**Background**

Press shops that stamp brackets and housings still load many presses by hand. They need a floor-standing swing-arm robot, supplied with its controls, that moves blanks from a stack into the die and out again. Owners buy one press at a time and maintain the machines themselves.

**Goals**
- Carry 12 kg, tool included, out to 1,454 mm from the vertical turning axis. There the tool's mounting face is about 1,200 mm above the floor.
- Handle 12 blanks a minute, with stack and die 90° apart. Other stations may be up to 250° apart.
- Keep blanks of up to 600 x 400 mm level, and turn them about the vertical.
- Pick from stacks 600 to 1,000 mm high at 1,200 mm radius, with tools 200 mm long.
- Repeat a position within 0.3 mm.
- Let one fitter change any motor within an hour.
- Sell for about €16,000, which leaves €9,500 for parts and work.

**Constraints**
- The farthest blank lies 400 mm inside the press, in an open die gap 500 mm high.
- Floor space, feet included: 1,050 x 700 mm. Mass: at most 260 kg.
- Supply: single-phase 230 V, 3 kW, and plant air for vacuum tools.
- Tools fit ISO 9409-1-50-4-M6. That face takes 240 N downward and 400 N sideways.
- The arm must not fall when power fails. The press may stroke only when the arm is clear.
- Indoor press shop, with oil mist and scale, two shifts. ISO 10218 and IEC 60204-1 apply.
- Volume: 300 a year.
- The maker is a general machine builder with machining, sheet-metal, welding, printing and coating shops. It buys from foundries, forges, moulders, extruders, heat treaters, gear makers and electronics firms.

# The design

**What the press asks of the arm**

Three cases size the robot:
- Payload at 2 g: 12 x 19.6 = 235 N, so 240 N downward.
- Payload and an estimated 7 kg wrist at 2 g sideways: 19 x 19.6 = 372 N, so 400 N.
- A runaway axis hitting its stop at full speed. This case sizes the stops and what carries them.

**Keeping a blank level in a 500 mm gap**

| Option | At the brief's limits | Result |
|---|---|---|
| Horizontal arms with a lifting spindle at the tip | 400 mm of lift plus a 200 mm tool needs 600 mm in a 500 mm gap | lost |
| Six-axis arm | two more motors, reducers and drives, only to keep a blank flat | lost on price |
| Upright arm, driven wrist pivot | one more motor with brake, reducer and drive, only to do the work of two rods | lost on price |
| Upright arm, wrist held by two parallelograms | two rods and a link, about 3 kg; in the gap 429 mm high at full reach, about 540 on a straight way in | chosen |

Four driven axes remain: swivel, shoulder, elbow and tool. Lower arm, forearm and rods are all 600 mm between pivots. Reach is 170 + 600 sin 80° + 600 + 93 = 1,454 mm.

The upper parallelogram would fold flat with the forearm 43° above level. The controller therefore stops it at 25°, where the rod's line still passes 49 mm from the pivot. The payload then puts 240 x 93 / 49 = 455 N into the rod, and the wrist's own weight about half as much again.

**Torque without a balancer**

The levelled wrist loads the arm at its pivot, so the payload's lever at the shoulder is 1.19 m. With estimated weights, the shoulder holds 9.81 x (19 x 1.19 + 13 x 0.7 + 19 x 0.25 + 3 x 0.6), about 375 N m.

| Axis | Needs | Drive gives, rated / peak |
|---|---|---|
| Swivel | 840 N m to bring arm and rotor, about 65 kg m² at full reach, to 148°/s in 0.2 s | 310 / 930 N m |
| Shoulder | 375 N m at full reach | 412 / 1,029 N m |
| Elbow | 125 N m, forearm level | 167 / 412 N m |
| Tool | 16 N m to bring a 12 kg, 600 x 400 mm blank to 360°/s in 0.2 s | 24 / 56 N m |

At rest, and on these weights, the shoulder stays within its rating, so I leave out a balancer. Its margin also settles the arm's material. An aluminium forearm weighs about 5 kg. The same shape in iron adds 8 kg at 0.84 m, or 66 N m, and passes 412. The turret stays near the axis, so it can be ductile iron.

The three large axes use cycloidal reducers of 121 to 1, whose own angular-contact bearings carry the joints. The tool axis has a 50 to 1 strain wave set and a crossed roller bearing. Shoulder and elbow need brakes against gravity. The swivel has one too, so that the long arm can't be pushed round; the tool axis has none.

**Stops for a runaway arm**

At 148°/s the stretched arm, 56.4 kg m² without the rotor, holds ½ x 56.4 x 2.58² = 188 J. A polyurethane block 35 x 30 x 48 mm is there to catch it, at about 19 kN. Over the 955 mm² left beside its screw hole that is 20 MPa, at about 20 mm of squeeze. The motor's rotor adds an estimated 30 J, which makes 218, but at 4 J per cm³ the block's 46 cm³ take only 185. The shoulder's stop reaches about 21 kN, or 22 MPa, at 115 mm, so the base must take 2.4 kN m. The polyurethane is good for 20 MPa. Both blocks must therefore be made larger, and their forces worked out anew, before a full-speed hit is tested.

**The cabinet is the pedestal**

The shoulder must stand 1,205 mm above the floor anyway, and the space below it holds the 500 x 690 mm backplate. A separate cabinet would cost a second frame, cables between the two and more floor. So the robot stands on the cabinet: posts of 60 x 40 x 3 tube, a 10 mm top plate, and two bearers under the robot.

Plain louvres in the door would let oil mist in to the drives, so the cooling air passes two filter grilles there. They sit above the lock's handle, which turns across the door.

Welding pulls the top out of flat. The 25 mm mounting plate therefore sits on four blocks with peelable shims. The feet put the floor anchors 880 x 560 mm apart, and the shoulder's stop pulls 2.4 / 0.56 = 4.3 kN on a pair.

**Making 300 a year**

Sand patterns suit 300 sets. Pressure dies for arms of this length would not fit the price.

| Pieces | Material | Process and what it asks |
|---|---|---|
| Turret, anchor post | ductile iron | sand-cast, milled; 2° draft, 3 mm stock |
| Lower arm, forearm, link, wrist body | A356, ordered as T6 | sand-cast, milled; walls mostly 9 mm, pivots bored together |
| Frame, rods | S235 tube | sawn; frame welded, rods tapped |
| Mounting plate, feet, tabs, mast | S235 | laser-cut; milled, tapped or folded |
| Walls, door, stiffeners | DC01, 1.5 mm | laser-cut, folded |
| Swivel dog | S355 | plasma-cut, milled |
| Axle, pins, bearing ring | 42CrMo4 | turned |
| Output hub, tool flange, input shaft | C45 | turned |
| Tool housing, axle cap | 6061-T6 | turned |
| Backplate, arm covers | 5052-H32 | laser-cut |
| Buffers | polyurethane | sawn, drilled |

Motors, reducers, bearings, seals, drives, safety relay, ejector, fans and filter grilles are bought.

The corner notches of the door and a few short edges of the lower arm would cut a hand even under paint. They are filed smooth before painting.

**Leads and air**

Hollow reducers would hide the cables, at a price. I use solid ones. A 42 mm conduit arches from the cabinet to the swivel axis and takes up the twist. From a connector box on the turret, sleeves run outside the arm. They are clipped on both sides of each joint, with loops of 540, 410 and 305 mm at shoulder, elbow and wrist.

The ejector sits on the forearm, and its valve holds its state through a stop. A press stroke needs two force-guided relays, "start" and "robot clear".

**Assembly and service**

1. Weld and coat the frame, then bring the filled backplate in through the side.
2. Join turret, swivel reducer and mounting plate on the bench, and level them on the shims.
3. Add the swivel motor, the shoulder's reducer and motor, the lower arm, then forearm and wrist with their own drives already in.
4. Fit the anchor post, then link and rods. One eye of each rod has a coarse thread and the other a fine one, so a turn changes its length by 0.5 mm and levels the flange.
5. Connect the harness, close the panels, test, and set the zeros with pins through two links. Then fill the 1 mm gaps round the panels with oil-proof sealant, as they would let mist in.

Each motor is held by four screws and comes out with its input gear or shaft. For the swivel motor, the conduit's mast comes off first. Gravity-loaded arms are slung first. Three buttons on the rear panel then release the brakes.

**Check against the brief**

- 12 kg at 1,454 mm: reach met, load not yet shown. 375 of 412 N m at the shoulder leaves 9%, on estimated weights and at rest. The first arm must be weighed, and the shoulder's average over a cycle worked out; past 412 it needs a balancer or a larger drive. Tool face there: 930 + 275 + 104 - 102 = 1,207 mm, met.
- 12 blanks a minute: to be tested, with the draw held under 3 kW. Two 90° swings take about 1.6 s of each 5 s. If the arm stays stretched, the ramps must be 0.25 s, or the swivel averages 840 x √(0.8 / 5) = 336 N m, over its rated 310.
- Stations 250° apart: met, 280°.
- Level blanks, turned about the vertical: met, by the rods and ±360° at the tool.
- Stack heights at 1,200 mm radius: met. With 200 mm tools the tool face must go from 800 to 1,200 mm, and the shoulder leans 73 to 46° for that, within its 80°.
- 0.3 mm repeatability: to be tested.
- Motor change in an hour: to be tested.
- Die gap: missed on a straight way in. Halfway in, the forearm slopes, and upper rod and tool need about 540 mm. At full reach the wrist is 229 mm high, 429 with the tool. So the arm must swing in stretched, or the tool be 130 mm long, which needs 540 - 70 = 470 mm and leaves 30 to lift the blank. Under 120 mm it would miss the lowest stack, as the tool face gets down to about 720 mm there. Question to the buyer: are the presses open enough at the side for that swing, or will 130 mm tools with 30 mm of lift do?
- Floor: met, 940 x 621 mm.
- Mass: open. The design figure is 220 kg; adding up estimated weights gives 237 of the 260 kg allowed, too close for a guess. Each piece's weight must be taken from the model, and the first robot weighed.
- 230 V, 3 kW: to be tested. The motors' ratings add up to 3.45 kW, so they must not all work at full power together. With a fifth lost in the reducer, the swivel's alone gives 840 x 2.58 / 0.8 = 2.7 kW at the end of its 0.2 s ramp. So the controller adds up the drives' draw and holds the whole under 3 kW, which lengthens that ramp and may slow the cycle.
- Plant air: provided, by a 6 mm inlet and the ejector. Whether its suction holds a blank at 2 g must be calculated with the tool's cups.
- Tool face: threads, pilot, pin hole and rim follow the standard. The flange needs 90 mm for its own screws, and tools that centre on a 63 mm rim wouldn't fit that. So its front is turned down to 63 mm over a length of 8 mm, with the screws sunk behind that step. Flange loads, with the arm at rest: 240 N down brings the shoulder to about 520 N m, and 400 N sideways the swivel to 582, both under the drives' peaks; the whole arm is to be tested.
- Power failure: three brakes hold the arm; to be tested. Press interlock: provided, to be tested.
- Oil mist: missed at the door, where a gap of 2 mm stays open all round. A seal there needs a ledge behind the door that clears lock, buffers and hinges, and this has to be worked out. The rest is to be tested: seals at gears, elbow link, wrist and output, the filter grilles, and the filled gaps round the panels. Open ball bearings in the rods would take in mist and scale, so they are bought sealed, as 6001-2RS. The cabinet's heat is to be tested with grilles and sealant in place.
- Two shifts: not shown. The life of reducers, rod bearings and leads is still to be worked out from the work cycle.
- ISO 10218 and IEC 60204-1: to be assessed.
- Price: not costed; parts and hours must be added up against the €9,500 before release. The passive wrist, solid reducers, missing balancer, sand castings and cabinet pedestal serve it.

Trade-offs, and what they still need:
- The conduit's arch blocks part of the space behind the robot. Over the outer ends of the swivel the lower arm must lean more than 20° forward. To fold the arm for transport, someone holds the conduit aside, next to a moving arm. A strap to the cabinet must hold it instead; where it is fastened and how it pulls have to be worked out, and tried on the first robot.
- A full-speed hit on the elbow link's pad can put about 9 kN through the rear rod. Its paired bearings are rated for 2 x 2.36 = 4.7 kN at rest, so they must be replaced afterwards, and its pins and their seats still have to be worked out for 9 kN.

**Not yet fit to stand at a press**

The model below has no strap for the conduit, no seal round the door, no swivel and shoulder buffers large enough for a full-speed hit, and no rear rod proven for 9 kN. These four hold up its release, and so do the sums still open above and the buyer's answer on the die gap.

design.py (build123d, millimetres) builds the pieces and their assembly, and ends with product, the parts list, where each made piece names the folder of its shop programs. Its other words: bodies: what moves as one, the first standing still; joins: how the copies of a body hold; joints: a tree, each at 0 in the pose drawn; stops: copies that meet at the end of a range; loops: pins that close a linkage; couples: gears, screws, belts and cables; cables: drawn only; order: each copy with the way it comes from, and how far; show: about six seconds of the product at work; stands: false if it is held, hung or bolted down; mounted: what a wall, door or bench holds; bends: pressed aside as the other moves; yearly: how many are made in a year; spec: the ratings, loads, sizes and flows of such a product; drives: what moves each axis; tools: tool points with their payload; unit: two parts of one bought reducer or screw. Part 1 of 5:

FILE: design.py
"""Four-axis press-tending robot, 12 kg at 1454 mm, on its control cabinet.

The arm's pieces are drawn in side view: x forward, y up, z across toward the near side.
"""

import math
from functools import cache

from build123d import *


# ---------------------------------------------------------------- skeleton
CABINET_L, CABINET_W, CABINET_H = 740, 600, 930
SWIVEL_X = 160  # swivel axis, ahead of the cabinet's middle
SHOULDER_X, SHOULDER_H = 170, 275  # from the swivel axis and the cabinet's top
ARM_L = 600  # lower arm, forearm and both rods, pivot to pivot
TOOL_X, TOOL_DROP = 93, 102  # tool face from the wrist pivot
FOREARM_DIP = 2  # degrees, nose down
REAR_LEVER = (-160, 80)  # anchor pin from the shoulder, and rear pin from the elbow
FRONT_LEVER = (115, 108)  # front pin from the elbow, and wrist pin from the wrist pivot
REAR_ROD_Z, UPPER_ROD_Z = 126, 68

# ---------------------------------------------------------------- threads, fits, foundry
PITCH = {3: 0.5, 4: 0.7, 5: 0.8, 6: 1, 8: 1.25, 10: 1.5, 12: 1.75, 16: 2}
TAP_DRILL = {3: 2.5, 4: 3.3, 5: 4.2, 6: 5, 8: 6.8, 10: 8.5, 12: 10.2, 16: 14}
CLEARANCE = {3: 3.4, 4: 4.5, 5: 5.5, 6: 6.6, 8: 9, 10: 11, 12: 13.5, 16: 17.5}
COUNTERBORE, SUNK_D = {5: 9.5, 8: 14, 12: 25}, {5: 11.2, 8: 18}
DRILL_POINT, JIG_POINT = 140, 118
PLAY = 0.04  # off a spigot
CLOSE = 0.02  # off a spigot that centres a motor, a gear or a pivot
PRESS = 0.04  # on a pin that is pressed in
LEAD_IN = 0.5
EDGE_BREAK = 0.4  # on cut edges that a hand meets
STOCK, DRAFT, WALL = 3, 2, 9  # of the castings
PILOT_DEPTH = 4
DOWEL_D, DOWEL_L, DOWEL_FIT, DOWEL_SLIP = 8, 20, 7.98, 8.02
DOG_DOWEL_PLAY = 0.12  # in the reducer's case: both of the dog's dowels go in, and both stay round to share a blow
DIAMOND_D, DIAMOND_LAND, DIAMOND_FLANK = 7.96, 1.6, 30  # a diamond pin clocks each reducer's output, and leaves 0.1 each way toward its spigot
ZERO_D, T_ZERO_D, ZERO_DEPTH = 6.1, 4.1, 12  # a pin through two links finds the motor's turn at their zero, and the encoder the rest
CLIPS = {18: (17, 12, 0.8, 1.5), 22: (19, 12, 0.8, 1.5), 30: (23, 15, 1, 1.8)}  # P-clips: bundle to screw, band's width and thickness, lining
TRUNK_D, ARM_SLEEVE, FOREARM_SLEEVE = 30, 22, 18  # the three bundles of leads
CLIP_SPACER = (5.3, 12, 20)  # under the forearm's first clip

# ---------------------------------------------------------------- buffers
# Blocks of 95 Shore A polyurethane take 4 J a cm3 at 45% of their length and 20 MPa. With 12 kg at full speed: swivel 188 J, 20 mm, 19 kN;
# shoulder forward 120 J with the fall, 13 mm, 21 kN; shoulder back 35 J, 6 mm, 11 kN; elbow link 25 J, 7 mm, 8 kN.
BUFFER_W, BUFFER_H, BUFFER_GRIP, BUFFER_BORE, BUFFER_TAPPED = 35, 30, 4.5, 11, 9  # each is held by one M5, deep in its counterbore
S_BUFFER_L, Z_BUFFER_L, PAD_L = 48, 28, 20
BUMPER, BUMPER_STUD = (20, 20), (6, 10)  # of the same polyurethane, one on each of the elbow's two lugs
S_STOPS, Z_STOPS, X_STOPS = (-143, 143), (-36, 83), (-99, 35)  # where the buffers touch

# ---------------------------------------------------------------- bought drives
# Cycloidal reducers with the cases of the RV-40E and RV-20E; their outputs are drilled to order, for two groups of three screws and a diamond pin, and the large cases for two dowels
RV40 = dict(output=135, body=160, flange=190, nose=27, thick=22, tail=27, circle=175, case_screw=8, screw=12, screw_r=47, face_ring=120, screw_ring=14, stem=24, case_dowels=(225, 270))
RV20 = dict(output=105, body=124, flange=145, nose=20, thick=20, tail=25, circle=135, case_screw=6, screw=10, screw_r=36, face_ring=94, screw_ring=11, stem=20, case_dowels=())
RV_STEP, RV_SCREWS, RV_RATIO = 5, 16, 121  # the output stands RV_STEP proud of the case
RV_SCREW_ANGLES = (-36, 0, 36, 144, 180, 216)
CORD = 2.5  # O-rings of the reducers, squeezed 20%
SMALL_CORD, RING_ROOM = 2, 1.5  # O-rings round each output screw and the elbow axle, squeezed 25%
CHANNEL_W, CHANNEL_DEPTH, CHANNEL_END = 10, 3, 20  # lead the grease under each reducer to its middle
# AC servo motors with the usual 130, 80 and 60 flanges
MOTOR_130 = dict(frame=130, flange=12, pilot=110, circle=145, screw=8, shaft=22, shaft_l=40, hub=40, seal=62, cap=90, plug=26)
MOTOR_80 = dict(frame=80, flange=8, pilot=70, circle=90, screw=6, shaft=19, shaft_l=35, hub=35, seal=52, cap=74, plug=18)
MOTOR_60 = dict(frame=60, flange=6, pilot=50, circle=70, screw=5, shaft=14, shaft_l=30, lip=(24, 5), cap=56, plug=14)
S_MOTOR = dict(MOTOR_130, body=143, length=193, brake=34, plugs=(60, 115), spout=1)
Z_MOTOR = dict(MOTOR_130, body=164, length=192, brake=34, plugs=(99, 136), spout=1)
X_MOTOR = dict(MOTOR_80, body=150, length=180, brake=32, plugs=(75, 125), spout=-1)
T_MOTOR = dict(MOTOR_60, body=62, length=80, brake=0, plugs=(24, 48), spout=1)
SEAL_W, SEAL_LEAD, SEAL_SHOULDER = 7, 1, 6  # each input seal goes in past a lead-in, onto a shoulder
KEY_W, KEY_L = 6, 28  # DIN 6885 A 6 x 6

# ---------------------------------------------------------------- mounting plate
SEAT_BLOCK, SEAT_H, SHIM_T = 45, 20, 1  # the shims are peeled until the plate lies level on all four
PLATE, PLATE_T, PLATE_BOLTS = 290, 25, 245
PLATE_TOP = SEAT_H + PLATE_T
DRAIN_Y, DRAIN_H, DRAIN_D = -52, 11, 8  # grease outlet of the swivel
BASE_RING_D, BASE_RING_T, BASE_RING_CIRCLE = 200, 5, 182
S_STOP_R, DOG_ANGLE = 130, 67.5  # the swivel's stop pin stands opposite the middle of its dog
STOP_PIN, STOP_PIN_SEAT = (32, 32), (28, PLATE_T)  # diameters and lengths
DOG_GAP, DOG_RADII, DOG_BAND = 2, (81, 111, 152), 41  # over plate and ring; bore, band and lug; half angle of the band
S_BUFFER_R, S_BUFFER_ANGLE, S_BUFFER_BACK = 129, 24, 35  # each buffer lies square to a radius this far from the lug's middle, and its seat so far behind it
S_ZERO = (145, DOG_ANGLE)  # radius and angle

# ---------------------------------------------------------------- turret, heights from the cabinet's top
S_OUTPUT = PLATE_TOP - PILOT_DEPTH
TURRET_BOTTOM = S_OUTPUT + RV40["nose"] + RV40["thick"]
DRUM_TOP, S_SEAT, S_SEAT_END, S_BOSS_R = 128, 172, 70, 84
CHAMBER_D, CHAMBER_TOP = 124, 156
Z_OUTPUT = 68
RING_NEAR = Z_OUTPUT - RV40["nose"] - RV40["thick"]
RING_FAR = -26
CRADLE_R = 98
Z_STOP_R, Z_BUFFER_Z, Z_BUFFER_ANGLES = 115, 33, (95, 57)  # the struck faces of the lower arm's rear and front buffer
Z_LUG_RADII, Z_LUG_THICK, Z_LUG_SPAN = (80, 134), (44, 10), (-15, 48)  # the turret's two buttresses, at root and tip
Z_ZERO_R, Z_ZERO_ANGLE, Z_EAR = 112, 114, 12  # the zero hole's ear, under the buffers' path
BRACKET_Z, BRACKET_T, BRACKET_X, BRACKET_LEG, BRACKET_LOW, BRACKET_SCREWS = -110, 5, 38, 32, 118, (131, 156)  # of the connector box
BOX_AT, BOX = (30, 245), (110, 80, 55)
TRUNK_GLAND, TRUNK_GLAND_H, TURRET_CLIP, BRACKET_STUD = (18, 25), 45, (84, 345), (38, 182)
NECK = [(30, 102, 134, 82), (60, 99, 137, 73), (92, 112, 146, 68), (128, 142, 176, 61), (170, 164, 202, 50), (205, 177, 216, 30), (232, 208, 232, 12)]  # x, underside, top, half width
PAD_Z, PAD_W, PAD_BOTTOM = 95, 74, 117  # seat of the anchor post
POST_X, POST_H = SHOULDER_X + REAR_LEVER[0], SHOULDER_H + REAR_LEVER[1]
POST_SCREWS = [(POST_X + x, y) for x in (-23, 23) for y in (132, 159)]
POST_DOWELS = [(POST_X + x, 145.5) for x in (-11, 11)]
MAST_X, MAST_SCREWS = -110, [(159, z) for z in (-15, 15)]
MAST_FOOT = (58, 40, 10)  # across, up, thick: stiffens the channel where it is screwed on
LUG_X = MAST_X + MAST_FOOT[2]
S_NIPPLE_H, Z_NIPPLE_R, SPOT_FACE = 146, 74, 14
POST_FOOT_TOP, POST_FOOT_Z, POST_BLADE_Z, POST_SUNK = 190, 130, 105, 13
POST_BLADE, POST_RIB, POST_BOSS_R = (50, 28), (24, 16), 16  # widths at the foot and at the pin
POST_FLAT, POST_FLAT_ANGLE, POST_FLAT_DEPTH = 8, 40, 6  # behind the boss: leaves the lower arm the stroke of its buffer
SHELF_X, SHELF_W, SHELF_OUT, SHELF_H, SHELF_T = -27, 44, 55, 46, 3
SHELF_SCREWS = [(-1, 133), (-1, 157)]

# ---------------------------------------------------------------- lower arm
ARM_FAR = 54
ARM_BODY = dict(hub=90, top=71, low=69, high=52, z_low=100, z_high=78)  # radii, half widths and heights of its two tiers
ARM_CROWN = dict(hub=71, top=50, low=59, high=42, z_low=120, z_high=95)
ARM_SLOPE = (90, 530)  # the near face falls between these
ARM_ROOM, ARM_RIBS, HUB_ROOM = (138, 518), (240, 380), (68, 102)
ARM_PLINTH = (86, 140)  # between these the far face stays as cast, round the buffers' lug
ARM_BACK, ARM_WINDOW_D, ARM_WINDOWS = 9, 44, (170, 335, 465)  # the far wall closes the section against twist, but for the core's prints
ARM_STUDS = [(0, 36, 178), (275, 26, 144)]  # for hose holders: place, diameter, end
ARM_SPOT_Z, ARM_TOP_Z, ARM_DRAIN = 118, 92, (-24, 13)
AXLE_SPIGOT, AXLE_SEAT_D, AXLE_RING_D = 30, 102, 35.5
X_OUTPUT = 65
STOP_R, STOP_LUG, BUMPER_Z = 100, (24, 20), 63  # each of the elbow's lugs is so wide and so thick at its bumper
STOP_LUG_ROOTS = [((60, 110), (60, 155)), ((90, -62), (135, -70))]  # radius and angle, before and behind the upper and the lower lug
BUMPER_SHIFTS, BUMPER_TURNS = (-2, 1), (0, 8)  # the upper keeps under the upper rod, the lower off the beam
ARM_LUG_Z, ZERO_PAD_ANGLE, ZERO_PAD, X_ZERO_R = 72, 30, (24, 32), 77
COVER_T, COVER_LAP = 2, 6
ARM_CLIPS, ARM_CLIP_ANGLES = [(17, 248), (6, 284)], (95, 120)  # ahead of the mast's cap; the upper is slanted, so that the elbow's loop swings out behind

# ---------------------------------------------------------------- forearm
FOREARM_FAR, FOREARM_NEAR, FOREARM_BEVEL = -32, 32, 10
ROOT_R, TIP_R = 77, 31
ROOT_NEAR = X_OUTPUT - RV20["nose"] - RV20["thick"]
FOREARM_DEPTH = (53, 29)  # half depths at the elbow and at the wrist
BAYS, BAY_RIM, BAY_FLOOR = [(128, 263), (279, 416), (432, 562)], 21, 21
FOREARM_ROOM, ROOT_CLIP, FOREARM_CLIP_X = (122, 552), (55, -30), (200, 330)
ROOT_CLIP_ANGLE, WRIST_CLIP_ANGLE = 20, -10  # of the leads, after the elbow's loop and at both ends of the wrist's
VACUUM_AT, VACUUM = (215, 10), (100, 30, 36)  # the ejector, on the cover
ZERO_BOSS_R = 10
TIE_LUGS = [(308, 1, 11), (488, 10, 11)]  # place, height of the middle above the edge, radius
TIE_W, TIE_HOLE_D = 8, 9
X_NIPPLE = (-51, 0)
STOP_D, STOP_THREAD, STOP_SUNK, X_STOP_L = 16, (12, 18), 37, 80  # a shoulder screw ISO 7379, seated deep in its boss
STOP_SEAT_D, STOP_SEAT_Z, BUFFER_D = 38, 51, 28
GUIDE_SCREWS, GUIDE_T, GUIDE_R = [(64, 22), (86, 22)], 5, 7.5
GUIDE_FOOT_X, GUIDE_END_X, GUIDE_SHELF_Y, GUIDE_W = (54, 96), 183, 116, 44
CLAMP_X, CLAMP_L, CLAMP_H, CLAMP_SCREWS = 159, 42, 34, 32
GUIDE_KNEE_X, GUIDE_TAB, GUIDE_ANGLE, HOSE_GLAND = 50, 54, 52, 25

# ---------------------------------------------------------------- elbow link, rods
EYE_R, EYE_W, EYE_SHANK_D, EYE_L, EYE_SHOULDER, EYE_GAP = 19, 22, 20, 48, 2, 2
EYE_THROAT, EYE_LEAD = 24, 0.3
ROD_D, ROD_WALL, ROD_THREAD, ROD_END, EYE_TIP = 16, 4, 10, 60, 80  # the rod ends ROD_END from each pivot
FINE_PITCH = 1  # one eye of each rod: a turn of the rod changes its length by 0.5, and levels the flange
B6001, B32005, B30204 = (12, 28, 8), (25, 47, 15), (20, 47, 15.25)  # bore, outside, width
SEAT_28, SEAT_47 = 27.98, 46.98  # N7
BORE_CLIPS = {28: (1.2, 29.4, 1.3), 47: (1.75, 49.5, 1.85)}  # DIN 472: thickness, groove, its width
PIN_CLIP = (1, 11.5, 1.1)  # DIN 471 12 x 1
PIN_SEAT, PIN_COLLAR_D = 15, 16
PIVOT_L, PIVOT_THREAD = 25, (10, 16)  # shoulder screws ISO 7379 are the rods' pins at post and wrist
LINK_INNER = REAR_ROD_Z + EYE_W / 2 + EYE_GAP
LINK_OUTER, LINK_HUB_Z = LINK_INNER + 16, 114
LINK_NOSE_Z = UPPER_ROD_Z + EYE_W / 2 + EYE_GAP
LINK_HUB_R, LINK_BOSS_R, LINK_BAR, LINK_BOW = 37, 18, 21, 12
LINK_RIB_Z = 116  # behind the bar to the front pin
ANVIL, ANVIL_R, ANVIL_BACK, ANVIL_Z = (42, 36), 98, 11.5, 91  # beside that bar; its pad meets the elbow's buffer 13 degrees before the upper rod's dead centre
LINK_CUP_GAP, NILOS_T, LINK_SHIM = 6.4, 0.3, (8, 14, 0.5)  # the shim under the cap is chosen for 0.02 to 0.07 of preload
LINK_MIDDLE = LINK_HUB_Z + NILOS_T + B32005[2] + LINK_CUP_GAP / 2
AXLE_FLANGE_D, AXLE_FLANGE_T, AXLE_COLLAR_D = 92, 10, 31

# ---------------------------------------------------------------- wrist
CHEEK_IN, CHEEK_OUT, WRIST_CORED = 34.5, 48, 66
WRIST_HUB_R, WRIST_HUB_Z, WRIST_R = 29, 53, 55
WRIST_BOTTOM, T_SEAT, T_SEAT_HALF = -28, 28, 33
SHROUD = (8, 88)  # it rises from this side of the motor to this height
WRIST_FAR_Z, WRIST_BUSH_Z, WRIST_PIN_END, WRIST_THREAD = -50, -52, -72, 12
WRIST_PIN_D, WRIST_FLANGE_D, WRIST_FLANGE_T, WRIST_FLANGE_CIRCLE = 28, 52, 4, 40
WRIST_BEARING_Z = 7  # backs of the two cups, each side of the middle
CONE_SETBACK, WRIST_SHIM = 1.25, (20, 28, 1)  # the shim, outside the bush, is chosen for 0.02 to 0.07 of preload
UNION_AT, TOOL_SOCKET_AT, WRIST_CLIP, T_LEVEL = (104, -19), (104, 9), (36, 21), (76, 8)  # on the far cheek
PORT_Z, PORT_BOSS_R = -73, 8  # the bosses that hold ports and clip off that cheek
INLET_BOSS, INLET_FRONT, INLET_AT, INLET_SPAN, INLET_DUCT_H = (26, 20), TOOL_X + 69, (TOOL_X + 61, -12), (-22, 20), -13.5  # at the front: the grease nipple, and its duct down to the teeth
# Size 20 strain wave set and its 50 x 80 x 13 crossed roller bearing; heights from the wrist pivot
SPLINE_D, SPLINE_W, SPLINE_CIRCLE, SPLINE_SCREWS, SPLINE_Z = 70, 7.5, 62, 12, -21
CUP_D, CUP_DEPTH, CUP_BORE, CUP_BOSS, CUP_CIRCLE, CUP_SCREWS, CUP_FLOOR = 50.8, 21.3, 16, 32, 24, 8, 4.3
CUP_TURN = 7.5  # its screws stand between the collar's
WAVE_HUB_D, WAVE_HUB_H, WAVE_BORE, WAVE_RATIO = 20.9, 12.2, 9, 50
ROLLER, ROLLER_Z = (50, 80, 13), -60
HOUSING_D, HOUSING_NECK_D, HOUSING_FOOT_D, HOUSING_SPIGOT, HOUSING_CIRCLE = 116, 100, 105, 78, 92
HOUSING_TOP, WRIST_RECESS = SPLINE_Z + 3, -9
T_SEAL, BEARING_RING_T, RING_SPIGOT = (55, 70, 8), 10, 4
NIP = 0.4  # ring and collar stand so far off housing and hub, and always clamp the bearing
RING_CORD, RING_GROOVE = (77.5, 1.5), (77.7, 2, 0.7)  # O-ring on the spigot, squeezed 23%; its groove's floor, width and land
COLLAR_CORD, COLLAR_GROOVE = (44, 2), (46, 3, 1.1)  # O-ring under the hub, squeezed 25%; its groove's middle, width and depth
SPIGOT_CORD, SPIGOT_GROOVE = (75.5, 1.5), (75.7, 2, 5)  # O-ring on the housing's spigot, squeezed 23%; its groove's floor, width and land
MOTOR_CORD, MOTOR_RING_ROOM = (50, 1.5), (54, 1.15)  # O-ring round the tool motor's pilot, squeezed 23%; its room
T_DRAIN_Z, T_ZERO, T_ZERO_DEPTH = -39, (40, 15), 3
FLANGE_D, FLANGE_TOP, COLLAR_T, FLANGE_SPIGOT, FLANGE_CIRCLE, COLLAR_CIRCLE, COLLAR_SPIGOT = 90, -81, 5, 50, 74, 36, 16
TOOL_CIRCLE, TOOL_PILOT, TOOL_PILOT_DEPTH, TOOL_DOWEL, TOOL_RIM, TOOL_RIM_H = 50, 31.5, 6, 6, 63, 8  # ISO 9409-1-50-4-M6
INPUT_D, INPUT_TOP, INPUT_SCREW_Z, SHAFT_TAPPED = 25, 23, 12, 12
CLAMP_RING_T, HUB_RECESS, FLANGE_RECESS = 4, 4, 3

# ---------------------------------------------------------------- cabinet
POST_L, TUBE, TUBE_WALL, TUBE_R, VENT_D = 60, 40, 3, 4, 4
TOP_T, FOOT_T, FOOT_W, FOOT_L, ANCHOR_D, FLOOR_T = 10, 10, 60, 160, 18, 2
BAY_L, BAY_W = CABINET_L - 2 * POST_L, CABINET_W - 2 * TUBE
BAY_BOTTOM, BAY_TOP, CONNECTOR_TOP = 135, CABINET_H - TOP_T - TUBE, 290
DOOR_BOTTOM = CONNECTOR_TOP + TUBE
SHEET, SHEET_R, RETURN, PANEL_GAP, DOOR_GAP = 1.5, 1.5, 15, 1, 2
WALL_RETURN, RETURN_SHORT, RELIEF = 30, 40, 2  # the three walls' returns; the upright ones end short of the tabs
HAT_W, HAT_H, HAT_FLANGE, HAT_SHORT = 30, 15, 17, 8  # the stiffener behind the middle of each
TAB, TAB_T, TAB_DEPTH, TAB_HOLE, TAB_RISE = 26, 5, 4, 13, 22
GRILLE, GRILLE_T, GRILLE_CUT, GRILLES = 150, 13, 124, [(-150, 330), (150, 730)]
DOOR_GRILLES = [(-85, 765), (85, 765)]  # above the swing of the lock's handle
HINGE_H, HINGE_W, HINGE_T, HINGE_K, HINGE_SPAN, HINGE_SCREWS = 56, 52, 4, 11, 386, (17, 16)
RIVET_D, RIVET_HEAD, RIVET_L = 7, 8, 12  # countersunk M5 rivet nuts in the hinge post
LOCK_Y, LOCK_Z, LOCK_W, LOCK_H, LOCK_T, LOCK_CUT, LOCK_PIVOT = -212, 610, 30, 120, 6, (22, 100), 36
SMALL_SOCKETS = [(-90, 239), (-30, 239), (30, 239), (90, 239), (215, 257)]  # press, guards, upstream, downstream, air
LARGE_SOCKETS = [(-30, 195), (30, 195)]  # mains, teach pendant
SMALL_SOCKET, LARGE_SOCKET = 20, 25
STOP_BUTTON, ISOLATOR, ISOLATOR_SCREWS = (-70, 790), (70, 790), 36  # on the rear panel
MODE_SWITCH, BRAKE_BUTTONS = (-70, 700), [(x, 700) for x in (70, 130, 190)]
MODE_NOTCH, MODE_FLAT = (3.2, 13), 7  # IEC 60947-5-1: the hole's notch takes the key's torque; a flat clocks the contacts
DOOR_BUFFER, DOOR_BUFFER_SPAN = (16, 15), 480  # two press the shut door out, and so the cam against its keeper
RISER, RISER_D, RISER_H = (-188, 65), 50, 32  # set back, so that the shoulder motor swivels 28 clear of the conduit
CONDUIT_D, CONDUIT_THREAD, CONDUIT_BORE, FITTING_H, FITTING_PITCH = 42, 40, 34, 38, 1.5
MAST_W, MAST_LEG, MAST_T, MAST_CAP_T, MAST_BOTTOM, MAST_TOP = 70, 23, 3, 4, 147, 480
EARTH_STUDS = (150, 180), (150, 300), (220, 160), (140, 240), (170, 380)  # inside connector, rear, side and far panel and door
FLOOR_STUD = (-120, 120)  # the frame's earth
# Backplate, facing the door, and what it carries: middle, size (across, up, out)
BACK_L, BACK_Z, BACK_T, BACK_X = 500, (175, 865), 6, 46
STAY_W, STAY_T, BACK_MARGIN = 40, 5, 20
DRIVES = {"S": (-185, 750), "Z": (-95, 750), "X": (-15, 750), "T": (52, 750)}
LARGE_DRIVE, SMALL_DRIVE = (80, 160, 175), (55, 160, 150)
CONTROLLER_AT, CONTROLLER = (160, 750), (110, 160, 45)
RESISTOR_AT, RESISTOR = (100, 240), (150, 36, 20)  # on its back, away from ducts and leads
FILTER_AT, FILTER = (-140, 345), (100, 60, 45)
BATTERY_AT, BATTERY = (-28, 345), (64, 60, 22)
EARTH_AT, EARTH_BAR = (-110, 260), (110, 12, 9)
EAR = 12  # each unit's fixing ears
DUCTS, DUCT, DUCT_SCREWS = (618, 420), (460, 44, 30), (-195, 195)
RAIL_AT, RAIL_L, RAIL_SCREWS = (0, 520), 480, (-195, 195)
RAIL_UNITS = dict(breaker=(-208, (36, 82, 70)), first=(-164, (45, 78, 86)), second=(-115, (45, 78, 86)), relay=(-66, (45, 100, 112)), start=(-32, (18, 90, 80)), clear=(-12, (18, 90, 80)),
                  supply=(34, (63, 125, 113)), terminals=(97, (52, 56, 42)), harness=(176, (96, 80, 56)))
BOARD_AT, BOARD, STANDOFF_H, PLUG_H = (115, 335), (180, 90, 1.6), 10, 7.5
BOARD_HOLES = [(x, y) for x in (-85, 0, 85) for y in (-40, 40)]
BOARD_PLUGS = dict(supply=(-72, -36), safe=(-68, 36), brakes=(-22.5, -36), release=(-52, -36), valves=(44, -36), commands=(-24, 36), signals=(60, 36))


# ================================================================ features used throughout
UP = (Align.CENTER, Align.CENTER, Align.MIN)
DOWN = (Align.CENTER, Align.CENTER, Align.MAX)


def polar(r, angle):
    return (r * math.cos(math.radians(angle)), r * math.sin(math.radians(angle)))


def bolt_circle(d, count, start=0):
    return [polar(d / 2, start + 360 * k / count) for k in range(count)]


def corners(w, h):
    return [(x * w / 2, y * h / 2) for x, y in ((1, 1), (-1, 1), (-1, -1), (1, -1))]


def output_screws(rv):
    return [polar(rv["screw_r"], a) for a in RV_SCREW_ANGLES]


def case_screws(rv):
    return bolt_circle(rv["circle"], RV_SCREWS, 180 / RV_SCREWS)


def motor_screws(motor):
    return bolt_circle(motor["circle"], 4, 45)


def near(z, x=0, y=0):
    """A face that looks along +z."""
    return Pos(x, y, z)


def far(z, x=0, y=0):
    """A face that looks along -z; its y runs the other way."""
    return Pos(x, y, z) * Rot(180, 0, 0)


def at(face, points):
    return [face * Pos(*p) for p in points]


def flipped(points):
    return [(x, -y) for x, y in points]


@cache
def turned(*outline):
    """The solid that an outline of (radius, z) sweeps about z."""
    with BuildPart() as solid:
        with BuildSketch(Plane.XZ):
            with BuildLine():
                Polyline(*outline, close=True)
            make_face()
        revolve(axis=Axis.Z)
    return solid.part


def disc(d, z0, z1, mode=Mode.ADD):
    add(turned((0, z0), (d / 2, z0), (d / 2, z1), (0, z1)), mode=mode)


def block(x0, x1, y0, y1, z0, z1, mode=Mode.ADD):
    add(Solid.make_box(x1 - x0, y1 - y0, z1 - z0, Plane((x0, y0, z0))), mode=mode)


def point_length(d, angle=DRILL_POINT):
    return d / 2 / math.tan(math.radians(angle / 2))


def drill(places, d, depth, angle=DRILL_POINT):
    """Drilled holes, depth to the shoulder of the point."""
    with Locations(*places):
        add(turned((0, 0), (d / 2, 0), (d / 2, -depth), (0, -depth - point_length(d, angle))), mode=Mode.SUBTRACT)


def tap(places, size, depth, fine=None):
    """Blind threads, drilled three pitches deeper."""
    r, end = (size - fine if fine else TAP_DRILL[size]) / 2, -depth - 3 * (fine or PITCH[size])
    with Locations(*places):
        add(turned((0, 0), (size / 2, 0), (size / 2, -depth), (r, -depth), (r, end), (0, end - point_length(2 * r))), mode=Mode.SUBTRACT)


def bore(places, d, depth, lead=0):
    """Flat-bottomed bores, with a lead-in chamfer if asked."""
    mouth = ((d / 2 + lead, 0), (d / 2, -lead)) if lead else ((d / 2, 0),)
    with Locations(*places):
        add(turned((0, 0), *mouth, (d / 2, -depth), (0, -depth)), mode=Mode.SUBTRACT)


def dowel_hole(places, d=DOWEL_FIT, depth=DOWEL_L / 2 + 1):
    """Reamed to depth, in a drilled hole 2 deeper."""
    drill(places, round(d - 0.2, 1), depth + 2)
    bore(places, d, depth)


def screw_ring_seats(face, rv):
    """The rooms of the O-rings that keep the grease out of the output screws' holes."""
    bore(at(face, output_screws(rv)), rv["screw_ring"] + 2 * SMALL_CORD, RING_ROOM)


def seal_seat(face, motor, lead=LEAD_IN):
    """From a motor's face: its pilot, and under it the seat of the input seal."""
    bore([face], motor["pilot"], PILOT_DEPTH, lead)
    bore([face * near(-PILOT_DEPTH)], motor["seal"], SEAL_LEAD + SEAL_W, SEAL_LEAD)


def stop_seat(face):
    """For the shoulder screw that carries a buffer."""
    bore([face], STOP_D, STOP_SUNK, LEAD_IN)
    tap([face * near(-STOP_SUNK)], STOP_THREAD[0], STOP_THREAD[1] + 3)


def buffer_seat(r, angle, way, back, z, draft=0):
    """The flank that a buffer stands on, so far behind a radius; it looks anticlockwise (way 1) or clockwise, and its x runs outward."""
    return Rot(0, 0, angle) * Pos(r, -way * back, z) * Rot(-way * (90 + draft), 0, 0)


def along(seat, *offsets):
    """Points on a buffer's flank, in plan."""
    return [tuple((seat * Pos(x, 0)).position)[:2] for x in offsets]


def lean(height):
    return height * math.tan(math.radians(DRAFT))


PIN_COLLAR = EYE_GAP + EYE_SHOULDER
PIN_GROOVE = PIN_COLLAR + 2 * B6001[2]


def pivot_seat(face):
    """A land for the inner rings of a rod's eye, with the seat and the thread of its shoulder screw."""
    with Locations(face):
        add(turned((PIN_COLLAR_D / 2, 0), (POST_BOSS_R + 3, 0), (POST_BOSS_R + 3, 10), (0, 10), (0, PIN_COLLAR), (PIN_COLLAR_D / 2, PIN_COLLAR)), mode=Mode.SUBTRACT)
    bore([face * near(PIN_COLLAR)], B6001[0], PIVOT_L - 2 * B6001[2], LEAD_IN)
    bore([face], PIVOT_THREAD[0], PIVOT_L)


def grease_channel(floor, hole):
    """From a grease hole toward the middle of a reducer's seat."""
    with BuildPart() as channel:
        with BuildSketch(floor):
            SlotCenterPoint((Vector(hole).normalized() * CHANNEL_END + Vector(hole)) / 2, hole, CHANNEL_W)
        extrude(amount=-CHANNEL_DEPTH)
    return channel.part


def cone(r, z0, z1, draft=DRAFT):
    """A cast boss of radius r at z0 that narrows toward z1."""
    return turned((0, z0), (r, z0), (r - abs(z1 - z0) * math.tan(math.radians(draft)), z1), (0, z1))


def circles(part, r, z):
    return [e for e in part.edges().filter_by(GeomType.CIRCLE) if abs(e.radius - r) < 1e-3 and abs(e.arc_center.Z - z) < 1e-3]


def break_rims(plate):
    """Chamfers a plate's outline on both faces."""
    chamfer([e for face in plate.faces().filter_by(Axis.Z) for e in face.outer_wire().edges()], EDGE_BREAK)


def inside_corners(sketch):
    """The corners at which a circle and a straight side of an outline meet."""
    wire = sketch.faces()[0].outer_wire()
    return [v for v in wire.vertices() if len({e.geom_type for e in wire.edges() if e.distance_to(v) < 1e-5}) == 2]


def inside_edges(part):
    """The sharp inside corners of a casting."""
    sides = {}
    for face in part.faces():
        for edge in face.edges():
            sides.setdefault(edge, []).append(face.normal_at(edge @ 0.5))
    return [e for e, n in sides.items() if len(n) == 2 and n[0].get_angle(n[1]) > 20 and part.is_inside(e @ 0.5 + (n[0] - n[1]).normalized() * 0.05)]


# ================================================================ turret and anchor post
def neck_section(x, low, high, half):
    """Both halves lean in from the parting, for draft."""
    under, over = low + lean(half), high - lean(half)
    with BuildSketch(Plane.YZ.offset(x)) as section:
        with BuildLine():
            Polyline((low, 0), (under, -half), (over, -half), (high, 0), (over, half), (under, half), close=True)
        make_face()
        rim = [v for v in section.vertices() if abs(v.Y) > 1]
        fillet([v for v in rim if v.X < (low + high) / 2], min(0.5 * (high - low), 0.7 * half))
        fillet([v for v in section.vertices() if abs(v.Y) > half - 0.01 and abs(v.X - over) < 0.01], 4)
    return section.sketch


def upright(h, x=0):
    """The swivel's frame in side view: z up the axis, from height h."""
    return Pos(x, h) * Rot(-90, 0, 0)


TURRET_UNDERSIDE = upright(TURRET_BOTTOM) * Rot(180, 0, 0)
MAST_SEAT = Pos(LUG_X, 0) * Rot(0, -90, 0)
S_NIPPLE_SEAT = far(-S_BOSS_R, 0, S_NIPPLE_H)
Z_FLOOR, X_FLOOR = RING_NEAR - RV40["tail"] - 0.5, ROOT_NEAR - RV20["tail"] - 0.5  # of the reducers' seats
Z_NIPPLE_SEAT = far(RING_FAR, SHOULDER_X, SHOULDER_H + Z_NIPPLE_R)
Z_ZERO = polar(Z_ZERO_R, Z_ZERO_ANGLE)
Z_BUFFER_SEATS = [buffer_seat(Z_STOP_R, angle, way, length, Z_BUFFER_Z, DRAFT) for angle, way, length in zip(Z_BUFFER_ANGLES, (1, -1), (PAD_L, Z_BUFFER_L))]
Z_LUG_ANGLES = [angle - stop for angle, stop in zip(Z_BUFFER_ANGLES, Z_STOPS)]
BRACKET_HOLES = [(BRACKET_X, h) for h in BRACKET_SCREWS]


def shoulder_lug(angle, way):
    """A buttress with a radial face, which lies behind that face anticlockwise (way 1) or clockwise."""
    (root, tip), face = Z_LUG_RADII, -way * lean(Z_BUFFER_Z)
    with BuildSketch() as lug:
        Polygon(*[(root, face), (tip, face), (tip, way * Z_LUG_THICK[1]), (root, way * Z_LUG_THICK[0])][::way], align=None)
        fillet(lug.vertices(), 4)
    return Pos(SHOULDER_X, SHOULDER_H) * Rot(0, 0, angle) * lug.sketch


@cache
def turret_casting():
    """With its machining stock, before the cores."""
    r, low, high = RV40["flange"] / 2, TURRET_BOTTOM - 5, S_SEAT + 5
    with BuildPart() as casting:
        with BuildSketch() as drum:
            with BuildLine():
                Polyline((0, low - 1), (r, low - 1), (r, DRUM_TOP), (S_BOSS_R + 2, DRUM_TOP + 8), (S_BOSS_R, high + 1), (0, high + 1), close=True)
            make_face()
            fillet([v for v in drum.vertices() if DRUM_TOP - 1 < v.Y < S_SEAT], 8)
        revolve(axis=Axis.Y)
        with BuildSketch(Plane.YZ):  # draft on the stock of both ends
            Polygon((low, 0), (low + 3, -r - 1), (high - 3, -r - 1), (high, 0), (high - 3, r + 1), (low + 3, r + 1), align=None)
        extrude(amount=r + 1, both=True, mode=Mode.INTERSECT)
        with BuildSketch():  # no stock beside the web
            Polygon((S_SEAT_END, S_SEAT - 1), (r + 5, S_SEAT - 1), (r + 5, high + 5), (S_SEAT_END - 11, high + 5), align=None)
        extrude(amount=r, both=True, taper=-1, mode=Mode.SUBTRACT)
        loft([neck_section(*row) for row in NECK])
        with BuildSketch():  # ties the shoulder ring to the drum
            Polygon((S_BOSS_R - 8, DRUM_TOP + 2), (SHOULDER_X, SHOULDER_H - r + 2), (SHOULDER_X, SHOULDER_H), (S_BOSS_R - 2, SHOULDER_H), align=None)
        extrude(amount=15, both=True, taper=DRAFT)
        for angle, way in zip(Z_LUG_ANGLES, (1, -1)):  # the shoulder's stops
            for z in Z_LUG_SPAN:
                extrude(shoulder_lug(angle, way), amount=z, dir=(0, 0, 1), taper=DRAFT)
        with BuildSketch(Pos(SHOULDER_X, SHOULDER_H) * Rot(0, 0, Z_ZERO_ANGLE)) as ear:  # ear of the zero hole, which runs into the rear buttress
            root, tip = Z_LUG_RADII[0], Z_ZERO_R + Z_EAR
            Polygon((root, -Z_EAR), (tip, -Z_EAR), polar(tip, Z_LUG_ANGLES[0] - Z_ZERO_ANGLE + 3), polar(root, Z_LUG_ANGLES[0] - Z_ZERO_ANGLE + 3), align=None)
            fillet(ear.vertices().group_by(Axis.Y)[0].sort_by(Axis.X)[-1], Z_EAR - 2)
        extrude(amount=Z_EAR, taper=DRAFT)
        extrude(ear.sketch, amount=Z_LUG_SPAN[0], taper=DRAFT)
        with Locations((SHOULDER_X, SHOULDER_H)):  # cradle, clear of reducer, arm and motor
            for z, way in ((RING_NEAR - STOCK, 1), (RING_FAR + STOCK, -1)):
                add(cone(CRADLE_R, z, z + 90 * way, -DRAFT), mode=Mode.SUBTRACT)
            add(cone(r + 1, 0, RING_NEAR + STOCK))
            add(cone(r + 1, 0, RING_FAR - STOCK))
        with BuildSketch(Plane.XY.offset(CHAMBER_D / 2)):  # pad of the anchor post
            with Locations((POST_X, PAD_BOTTOM - 1)):
                RectangleRounded(PAD_W + 2, S_SEAT + STOCK - PAD_BOTTOM + 1, 5, align=(Align.CENTER, Align.MIN))
        extrude(amount=PAD_Z + STOCK - CHAMBER_D / 2, taper=DRAFT)
        with BuildSketch(Plane.XY.offset(-CHAMBER_D / 2)):  # pad of the connector box's bracket
            with Locations((BRACKET_X, sum(BRACKET_SCREWS) / 2)):
                RectangleRounded(BRACKET_LEG, sum(BRACKET_SCREWS) - 2 * BRACKET_LOW, 6)
        extrude(amount=BRACKET_Z - STOCK + CHAMBER_D / 2, taper=DRAFT)
        with BuildSketch():  # lug of the conduit mast
            Polygon((LUG_X - STOCK - 1, S_SEAT + STOCK), (LUG_X - STOCK - 1, MAST_BOTTOM - 1), (-S_BOSS_R + 10, DRUM_TOP - 20), (-S_BOSS_R + 10, S_SEAT + STOCK), align=None)
        extrude(amount=MAST_W / 2 - 7, both=True, taper=DRAFT)
        fillet([e for e in inside_edges(casting.part) if e.center().X < -70], 2)
        fillet([e for e in inside_edges(casting.part) if e.center().X > BRACKET_X + BRACKET_LEG / 2 + 1 and e.center().Y < DRUM_TOP], 4)  # neck
        fillet([e for e in inside_edges(casting.part) if e.center().X > r and e.center().Y < S_SEAT and e.length > 50], 4)  # web
        edges = [e for e in inside_edges(casting.part) if e.center().Z < RING_NEAR - STOCK - 0.1]
        fillet([e for e in edges if e.center().Y > SHOULDER_H + 35 or e.center().X > SHOULDER_X + 60], 2)  # buttresses and ear
    return casting.part


def turret_cores(prints=0):
    """The swivel reducer's seat with the grease chamber above it, and the shoulder reducer's seat."""
    seat, hole, r = RV40["body"] / 2 - STOCK, MOTOR_130["seal"] / 2 - SEAL_SHOULDER, CHAMBER_D / 2
    low, top, high = TURRET_BOTTOM - 6 - prints, TURRET_BOTTOM + RV40["tail"] - STOCK, S_SEAT + 6 + prints
    swivel = turned((0, low), (seat, low), (seat, top - 3), (seat - 3, top), (r, top), (r, CHAMBER_TOP - 6), (r - 6, CHAMBER_TOP), (hole, CHAMBER_TOP), (hole, high), (0, high))
    low, floor, high = RING_FAR - STOCK - prints, RING_NEAR - RV40["tail"] + STOCK, RING_NEAR + STOCK + prints
    shoulder = turned((0, low), (hole, low), (hole, floor), (seat - 3, floor), (seat, floor + 3), (seat - 2, high), (0, high))
    return [upright(0) * swivel, Pos(SHOULDER_X, SHOULDER_H) * shoulder]


def make_turret():
    axis = (SHOULDER_X, SHOULDER_H)
    with BuildPart() as turret:
        add(turret_casting())
        add(turret_cores(), mode=Mode.SUBTRACT)
        # swivel reducer below, its motor above
        block(-120, 120, 0, TURRET_BOTTOM, -120, 120, Mode.SUBTRACT)
        bore([TURRET_UNDERSIDE], RV40["body"], RV40["tail"] + 0.5, 1)
        tap(at(TURRET_UNDERSIDE, case_screws(RV40)), RV40["case_screw"], 18)
        block(-120, S_SEAT_END + 2, S_SEAT, S_SEAT + 10, -120, 120, Mode.SUBTRACT)
        seal_seat(upright(S_SEAT), MOTOR_130, 0)  # beside the shoulder's ring no tool reaches the pilot's edge: the motor's spigot leads in
        tap(at(upright(S_SEAT), motor_screws(MOTOR_130)), MOTOR_130["screw"], 16)
        # shoulder reducer on the near side, its motor on the far side
        bore([near(RING_NEAR + 10, *axis), far(RING_FAR - 10, *axis)], 2 * CRADLE_R - 2, 10)
        bore([near(RING_NEAR, *axis)], RV40["body"], RING_NEAR - Z_FLOOR, 1)
        tap(at(near(RING_NEAR, *axis), case_screws(RV40)), RV40["case_screw"], 16)
        seal_seat(far(RING_FAR, *axis), MOTOR_130)
        tap(at(far(RING_FAR, *axis), motor_screws(MOTOR_130)), MOTOR_130["screw"], 10)
        bore([Pos(*axis) * near(Z_EAR, *Z_ZERO)], ZERO_D, Z_EAR - Z_LUG_SPAN[0])
        # seats of the anchor post, the mast and the bracket
        block(-60, 80, PAD_BOTTOM - 5, S_SEAT + 10, PAD_Z, PAD_Z + 10, Mode.SUBTRACT)
        tap(at(near(PAD_Z), POST_SCREWS), 8, 16)
        dowel_hole(at(near(PAD_Z), POST_DOWELS))
        block(LUG_X - 10, LUG_X, DRUM_TOP, S_SEAT + 10, -MAST_W, MAST_W, Mode.SUBTRACT)
        tap(at(MAST_SEAT, [(z, y) for y, z in MAST_SCREWS]), 8, 16)
        block(0, S_SEAT_END, TURRET_BOTTOM, S_SEAT, BRACKET_Z - 10, BRACKET_Z, Mode.SUBTRACT)
        tap(at(far(BRACKET_Z), flipped(BRACKET_HOLES)), 8, 18)
        # grease inlets
        bore([S_NIPPLE_SEAT * Pos(0, 0, 5)], SPOT_FACE, 5)
        bore([S_NIPPLE_SEAT, Z_NIPPLE_SEAT], TAP_DRILL[6], 26)
        bore([S_NIPPLE_SEAT, Z_NIPPLE_SEAT], 6, 8)
        add(grease_channel(near(Z_FLOOR, *axis), (0, Z_NIPPLE_R)), mode=Mode.SUBTRACT)
    return turret.part


POST_BOSS_Z = REAR_ROD_Z - EYE_W / 2 - EYE_GAP


def taper_outline(widths, y0, y1):
    return [(POST_X - widths[0] / 2, y0), (POST_X + widths[0] / 2, y0), (POST_X + widths[1] / 2, y1), (POST_X - widths[1] / 2, y1)]


@cache
def anchor_post_casting():
    back = Plane.XY.offset(PAD_Z - STOCK)
    with BuildPart() as casting:
        with BuildSketch(back):
            with Locations((POST_X, (PAD_BOTTOM + POST_FOOT_TOP) / 2)):
                RectangleRounded(PAD_W + 2, POST_FOOT_TOP - PAD_BOTTOM + 2, 6)
        extrude(amount=POST_FOOT_Z + 2 - back.origin.Z, taper=DRAFT)
        for widths, z in ((POST_BLADE, POST_BLADE_Z), (POST_RIB, POST_BOSS_Z - 1)):
            with BuildSketch(back):
                Polygon(*taper_outline(widths, POST_FOOT_TOP - 10, POST_H), align=None)
            extrude(amount=z - back.origin.Z, taper=DRAFT)
            fillet([e for e in casting.edges() if abs(e.center().Z - z) < 0.01 and e.length > 100], 2.5)
        with Locations((POST_X, POST_H)):
            add(cone(POST_BOSS_R + 1, back.origin.Z, POST_BOSS_Z + PIN_COLLAR + 2))
        fillet(inside_edges(casting.part), 4)
    return casting.part


def make_anchor_post():
    with BuildPart() as post:
        add(anchor_post_casting())
        split(bisect_by=Plane.XY.offset(PAD_Z))
        split(bisect_by=Plane.XY.offset(POST_FOOT_Z), keep=Keep.BOTTOM)
        pivot_seat(near(POST_BOSS_Z, POST_X, POST_H))
        with Locations(near(PAD_Z, POST_X, POST_H) * Rot(0, 0, POST_FLAT_ANGLE)):
            block(POST_FLAT, 2 * POST_BOSS_R, -2 * POST_BOSS_R, 2 * POST_BOSS_R, 0, POST_FLAT_DEPTH, Mode.SUBTRACT)
        bore(at(near(POST_FOOT_Z), POST_SCREWS), CLEARANCE[8], 40)
        bore(at(near(POST_FOOT_Z), POST_SCREWS), COUNTERBORE[8], POST_SUNK)
        tap(at(near(POST_FOOT_Z), SHELF_SCREWS), 5, 10)
        dowel_hole(at(far(PAD_Z), flipped(POST_DOWELS)), DOWEL_SLIP)
    return post.part


# ================================================================ lower arm
def clamping_flats(back, r):
    """Two flats on a hub, by which the vises hold the casting"""
    with Locations(back):
        with PolarLocations(r + 3.4, 2):
            add(Solid.extrude_taper(Face.make_rect(10, r), (0, 0, r), -1.05), mode=Mode.SUBTRACT)


def arm_half_width(tier, y):
    return tier["low"] + (tier["high"] - tier["low"]) * y / ARM_L


def arm_roof(tier, drop=0):
    """All that lies under a tier's near face, which eases from the hub down to the elbow."""
    low, high = tier["z_low"] - drop, tier["z_high"] - drop
    with BuildPart() as roof:
        with BuildSketch(Plane.YZ) as side:
            Polygon((-150, 0), (ARM_L + 150, 0), (ARM_L + 150, high), (ARM_SLOPE[1], high), (ARM_SLOPE[0], low), (-150, low), align=None)
            fillet([v for v in side.vertices() if v.X in ARM_SLOPE], 600)
        extrude(amount=150, both=True)
    return roof.part


def arm_tier(tier):
    with BuildPart() as solid:
        with BuildSketch(Plane.XY.offset(ARM_FAR - STOCK)) as outline:
            Polygon((-tier["low"], 0), (tier["low"], 0), (tier["high"], ARM_L), (-tier["high"], ARM_L), align=None)
            Circle(tier["hub"])
            with Locations((0, ARM_L)):
                Circle(tier["top"])
            fillet(inside_corners(outline), 60)
        extrude(amount=tier["z_low"] - ARM_FAR + 10, taper=1.2)
        add(arm_roof(tier), mode=Mode.INTERSECT)
        fillet([e for e in solid.edges() if min(v.Z for v in e.vertices()) > ARM_FAR and len([f for f in solid.faces() if e in f.edges() and f.normal_at().Z > 0.9]) == 1], 4)
    return solid.part


def arm_room(tier, y0, y1, inset):
    with BuildPart() as room:
        with BuildSketch(Plane.XY.offset(ARM_FAR + ARM_BACK)) as outline:
            a, b = arm_half_width(tier, y0) - inset, arm_half_width(tier, y1) - inset
            Polygon((-a, y0), (a, y0), (b, y1), (-b, y1), align=None)
            fillet(outline.vertices(), 14)
        extrude(amount=tier["z_low"] - ARM_FAR, taper=DRAFT)
        add(arm_roof(tier, WALL), mode=Mode.INTERSECT)
        fillet([e for e in room.edges() if len([f for f in room.faces() if e in f.edges() and abs(f.normal_at().Z) > 0.9]) == 1], 3)
    return room.part


BUMPER_BACK, BUMPER_WAYS = BUFFER_D / 2 + BUMPER[1] + lean(BUMPER[0] / 2), (-1, 1)
BUMPER_SEATS = [Pos(0, ARM_L) * Rot(0, 0, -stop - FOREARM_DIP) * Pos(STOP_R, 0) * buffer_seat(shift, turn, way, BUMPER_BACK, BUMPER_Z, -DRAFT)
                for stop, shift, turn, way in zip(X_STOPS, BUMPER_SHIFTS, BUMPER_TURNS, BUMPER_WAYS)]


def elbow_lug(seat, roots, way):
    """The foot of the buttress behind a bumper's seat."""
    (wide, thick), (before, behind) = STOP_LUG, (Vector(0, ARM_L) + polar(*root) for root in roots)
    face = seat * near(lean(BUMPER_Z - ARM_FAR + STOCK))
    with BuildSketch() as lug:
        Polygon(*[before, *along(face, -wide / 2, wide / 2), *along(face * near(-thick), wide / 2), behind][::-way], align=None)
        fillet(lug.vertices().sort_by_distance(along(face * near(-thick / 2), wide / 2)[0])[:2], 2)
    return lug.sketch

@cache
def lower_arm_casting():
    back = ARM_FAR - STOCK
    with BuildPart() as casting:
        add(arm_tier(ARM_BODY))
        add(arm_tier(ARM_CROWN))
        for y, d, z in ARM_STUDS:
            with Locations((0, y)):
                add(turned((0, 90), (d / 2 + 1.5, 90), (d / 2 - 0.5, z - 2), (d / 2 - 2.5, z), (0, z)))
        with BuildSketch(Plane.XY.offset(back)):  # elbow stops, and the pad between them
            add([elbow_lug(*lug) for lug in zip(BUMPER_SEATS, STOP_LUG_ROOTS, BUMPER_WAYS)])
            with Locations((0, ARM_L)):
                with Locations(polar(ARM_BODY["top"], ZERO_PAD_ANGLE)):
                    RectangleRounded(*ZERO_PAD, 4, rotation=ZERO_PAD_ANGLE)
        extrude(amount=ARM_LUG_Z - back, taper=DRAFT)
        with BuildSketch(Plane.XY.offset(Z_BUFFER_Z)) as lug:  # between the shoulder's two buffers
            Polygon(*along(Z_BUFFER_SEATS[1], -BUFFER_W / 2, BUFFER_W / 2 + 3), *along(Z_BUFFER_SEATS[0], BUFFER_W / 2 + 3, -BUFFER_W / 2), align=None)
            fillet(lug.vertices(), 2.5)
        extrude(amount=-BUFFER_H / 2, taper=DRAFT)
        extrude(lug.sketch, amount=back - Z_BUFFER_Z, taper=-DRAFT)
        clamping_flats(Plane.XY.offset(back), ARM_BODY["hub"])
        fillet([e for e in inside_edges(casting.part) if e.center().Z > ARM_LUG_Z + 1], 4)
        fillet(inside_edges(casting.part), 2)
    return casting.part


@cache
def lower_arm_cores():
    """The beam's hollow with its cross ribs and three windows, and the hub's grease room"""
    back, r, floor = ARM_FAR - STOCK, RV40["screw_r"] + 1, Z_OUTPUT - STOCK
    with BuildPart() as way:
        add(arm_room(ARM_BODY, *ARM_ROOM, WALL + 2))
        ends = [ARM_ROOM[0] + 6, *(y + side * 4 for y in ARM_RIBS for side in (-1, 1)), ARM_ROOM[1] - 6]
        for y0, y1 in zip(ends[::2], ends[1::2]):
            add(arm_room(ARM_CROWN, y0, y1, WALL))
        with BuildSketch(Plane.XY.offset(back)):
            with Locations(*[(0, y) for y in ARM_WINDOWS]):
                Circle(ARM_WINDOW_D / 2)
        extrude(amount=STOCK + ARM_BACK + 1, taper=DRAFT)
    room, top = HUB_ROOM[0] / 2, HUB_ROOM[1]
    return [way.part, turned((0, back), (r, back), (r - 1, floor - 2), (r - 3, floor), (room, floor), (room - 1.5, top - 4), (room - 5.5, top), (0, top))]


ARM_COVER_SCREWS = [(way * (arm_half_width(ARM_BODY, y) - 6), y) for y in (152, 268, 384, 500) for way in (-1, 1)]


def make_lower_arm():
    with BuildPart() as arm:
        add(lower_arm_casting())
        add(lower_arm_cores(), mode=Mode.SUBTRACT)
        for y0, y1 in ((-ARM_L, ARM_PLINTH[0]), (ARM_PLINTH[1], 2 * ARM_L)):
            block(-ARM_L, ARM_L, y0, y1, 0, ARM_FAR, Mode.SUBTRACT)
        for y, rv, z in ((0, RV40, Z_OUTPUT), (ARM_L, RV20, X_OUTPUT)):  # seats of the two reducer outputs
            bore([far(ARM_FAR, 0, y)], rv["body"] + 2, z - PILOT_DEPTH - ARM_FAR, EDGE_BREAK)
            bore([far(z - PILOT_DEPTH, 0, y)], rv["output"], PILOT_DEPTH, LEAD_IN)
            bore(at(far(z, 0, y), output_screws(rv)), CLEARANCE[rv["screw"]], 60)
            screw_ring_seats(far(z, 0, y), rv)
            drill([far(z, 0, y + rv["screw_r"])], DOWEL_FIT, DOWEL_L / 2 + 3, JIG_POINT)
        bore(at(near(ARM_CROWN["z_low"]), output_screws(RV40)), COUNTERBORE[12], ARM_CROWN["z_low"] - ARM_SPOT_Z, EDGE_BREAK)
        bore([near(ARM_CROWN["z_low"], *ARM_DRAIN)], TAP_DRILL[8], 25)
        bore([near(ARM_CROWN["z_low"], *ARM_DRAIN)], 8, 12)
        bore([near(ARM_TOP_Z + 10, 0, ARM_L)], AXLE_SEAT_D, 10)
        bore([near(ARM_TOP_Z, 0, ARM_L)], AXLE_RING_D, RING_ROOM)
        bore([near(ARM_TOP_Z, 0, ARM_L)], AXLE_SPIGOT, 30)
        for y, _, z in ARM_STUDS:
            tap([near(z, 0, y)], 8, 14)
        tap(at(far(ARM_FAR), flipped(ARM_COVER_SCREWS)), 4, 10)
        bore(at(far(ARM_FAR), flipped(ARM_CLIPS)), 5, ARM_BACK)
        tap(Z_BUFFER_SEATS, 5, BUFFER_TAPPED)
        tap(BUMPER_SEATS, BUMPER_STUD[0], BUMPER_STUD[1] + 2)
        drill([far(ARM_FAR - STOCK, *Z_ZERO)], ZERO_D, ZERO_DEPTH)
        bore([Pos(0, ARM_L) * far(ARM_FAR, *polar(X_ZERO_R, ZERO_PAD_ANGLE))], ZERO_D, ARM_LUG_Z - ARM_FAR)
    return arm.part


# ================================================================ forearm
def forearm_half_depth(x):
    return FOREARM_DEPTH[0] + (FOREARM_DEPTH[1] - FOREARM_DEPTH[0]) * x / ARM_L


def forearm_outline(x0, x1, inset):
    a, b = forearm_half_depth(x0) - inset, forearm_half_depth(x1) - inset
    return [(x0, -a), (x1, -b), (x1, b), (x0, a)]


def forearm_section(x):
    """Drafted from the far face, with bevelled near edges."""
    a, b, z0, z1 = forearm_half_depth(x), forearm_half_depth(x) - 1.5, FOREARM_FAR - STOCK, FOREARM_NEAR - FOREARM_BEVEL
    with BuildSketch(Plane.YZ.offset(x)) as section:
        Polygon((-a, z0), (a, z0), (b, z1), (b - FOREARM_BEVEL, FOREARM_NEAR), (FOREARM_BEVEL - b, FOREARM_NEAR), (-b, z1), align=None)
        fillet([v for v in section.vertices() if v.Y > 0], 7)
    return section.sketch


TIE_HOLES = [(x, forearm_half_depth(x) + rise) for x, rise, r in TIE_LUGS]
X_ZERO = polar(X_ZERO_R, ZERO_PAD_ANGLE + FOREARM_DIP)
FOREARM_CLIPS = [(x, 5 - forearm_half_depth(x)) for x in FOREARM_CLIP_X]


@cache
def forearm_casting():
    back = Plane.XY.offset(FOREARM_FAR - STOCK)
    z0 = back.origin.Z
    with BuildPart() as casting:
        loft([forearm_section(x) for x in (60, ARM_L)], ruled=True)
        with BuildSketch(back) as root:  # the reducer housing blends into the beam
            Circle(ROOT_R)
            Polygon(*forearm_outline(0, 125, 3), align=None)
            fillet(inside_corners(root), 70)
        extrude(amount=ROOT_NEAR - STOCK - z0, taper=1.2)
        add(cone(ROOT_R - 1.5, ROOT_NEAR - STOCK, ROOT_NEAR + STOCK))
        with Locations((ARM_L, 0)):
            add(cone(TIP_R + 0.5, z0, FOREARM_NEAR + 2, 1.2))
        with Locations((STOP_R, 0)):
            add(cone(STOP_SEAT_D / 2 - 1, 0, STOP_SEAT_Z + 2))
        with Locations(X_ZERO):  # faces the lower arm's pad
            add(cone(ZERO_BOSS_R + 2, z0, ROOT_NEAR + STOCK))
        for (x, rise, r), place in zip(TIE_LUGS, TIE_HOLES):
            with BuildSketch(back):
                with Locations((x, place[1] - rise / 2)):
                    SlotCenterToCenter(rise + 1, 2 * r, rotation=90)
            extrude(amount=TIE_W + STOCK, taper=DRAFT)
        for x0, x1 in BAYS:
            with BuildSketch(Plane.XY.offset(FOREARM_NEAR)) as bay:
                Polygon(*forearm_outline(x0, x1, BAY_RIM), align=None)
                fillet(bay.vertices(), 6)
            extrude(amount=BAY_FLOOR - FOREARM_NEAR, taper=6, mode=Mode.SUBTRACT)
        add(cone(RV20["body"] / 2 - STOCK, ROOT_NEAR + 20, ROOT_NEAR - RV20["tail"] + STOCK, 3), mode=Mode.SUBTRACT)
        clamping_flats(back.rotated((0, 0, 90)), ROOT_R)
        fillet([e for e in inside_edges(casting.part) if e.bounding_box().max.X > ROOT_R or e.center().Z < 5], 2)
    return casting.part


@cache
def forearm_core():
    """The beam's hollow"""
    with BuildPart() as way:
        with BuildSketch(Plane.XY.offset(FOREARM_FAR - STOCK)) as room:
            Polygon(*forearm_outline(*FOREARM_ROOM, WALL + 1), align=None)
            fillet(room.vertices(), 12)
        extrude(amount=BAY_FLOOR - WALL - FOREARM_FAR + STOCK, taper=DRAFT)
        fillet(way.edges().group_by(Axis.Z)[-1], 4)
    return way.part


FOREARM_COVER_SCREWS = [(x, way * (forearm_half_depth(x) - 5.5)) for x in (130, 265, 400, 535) for way in (-1, 1)]
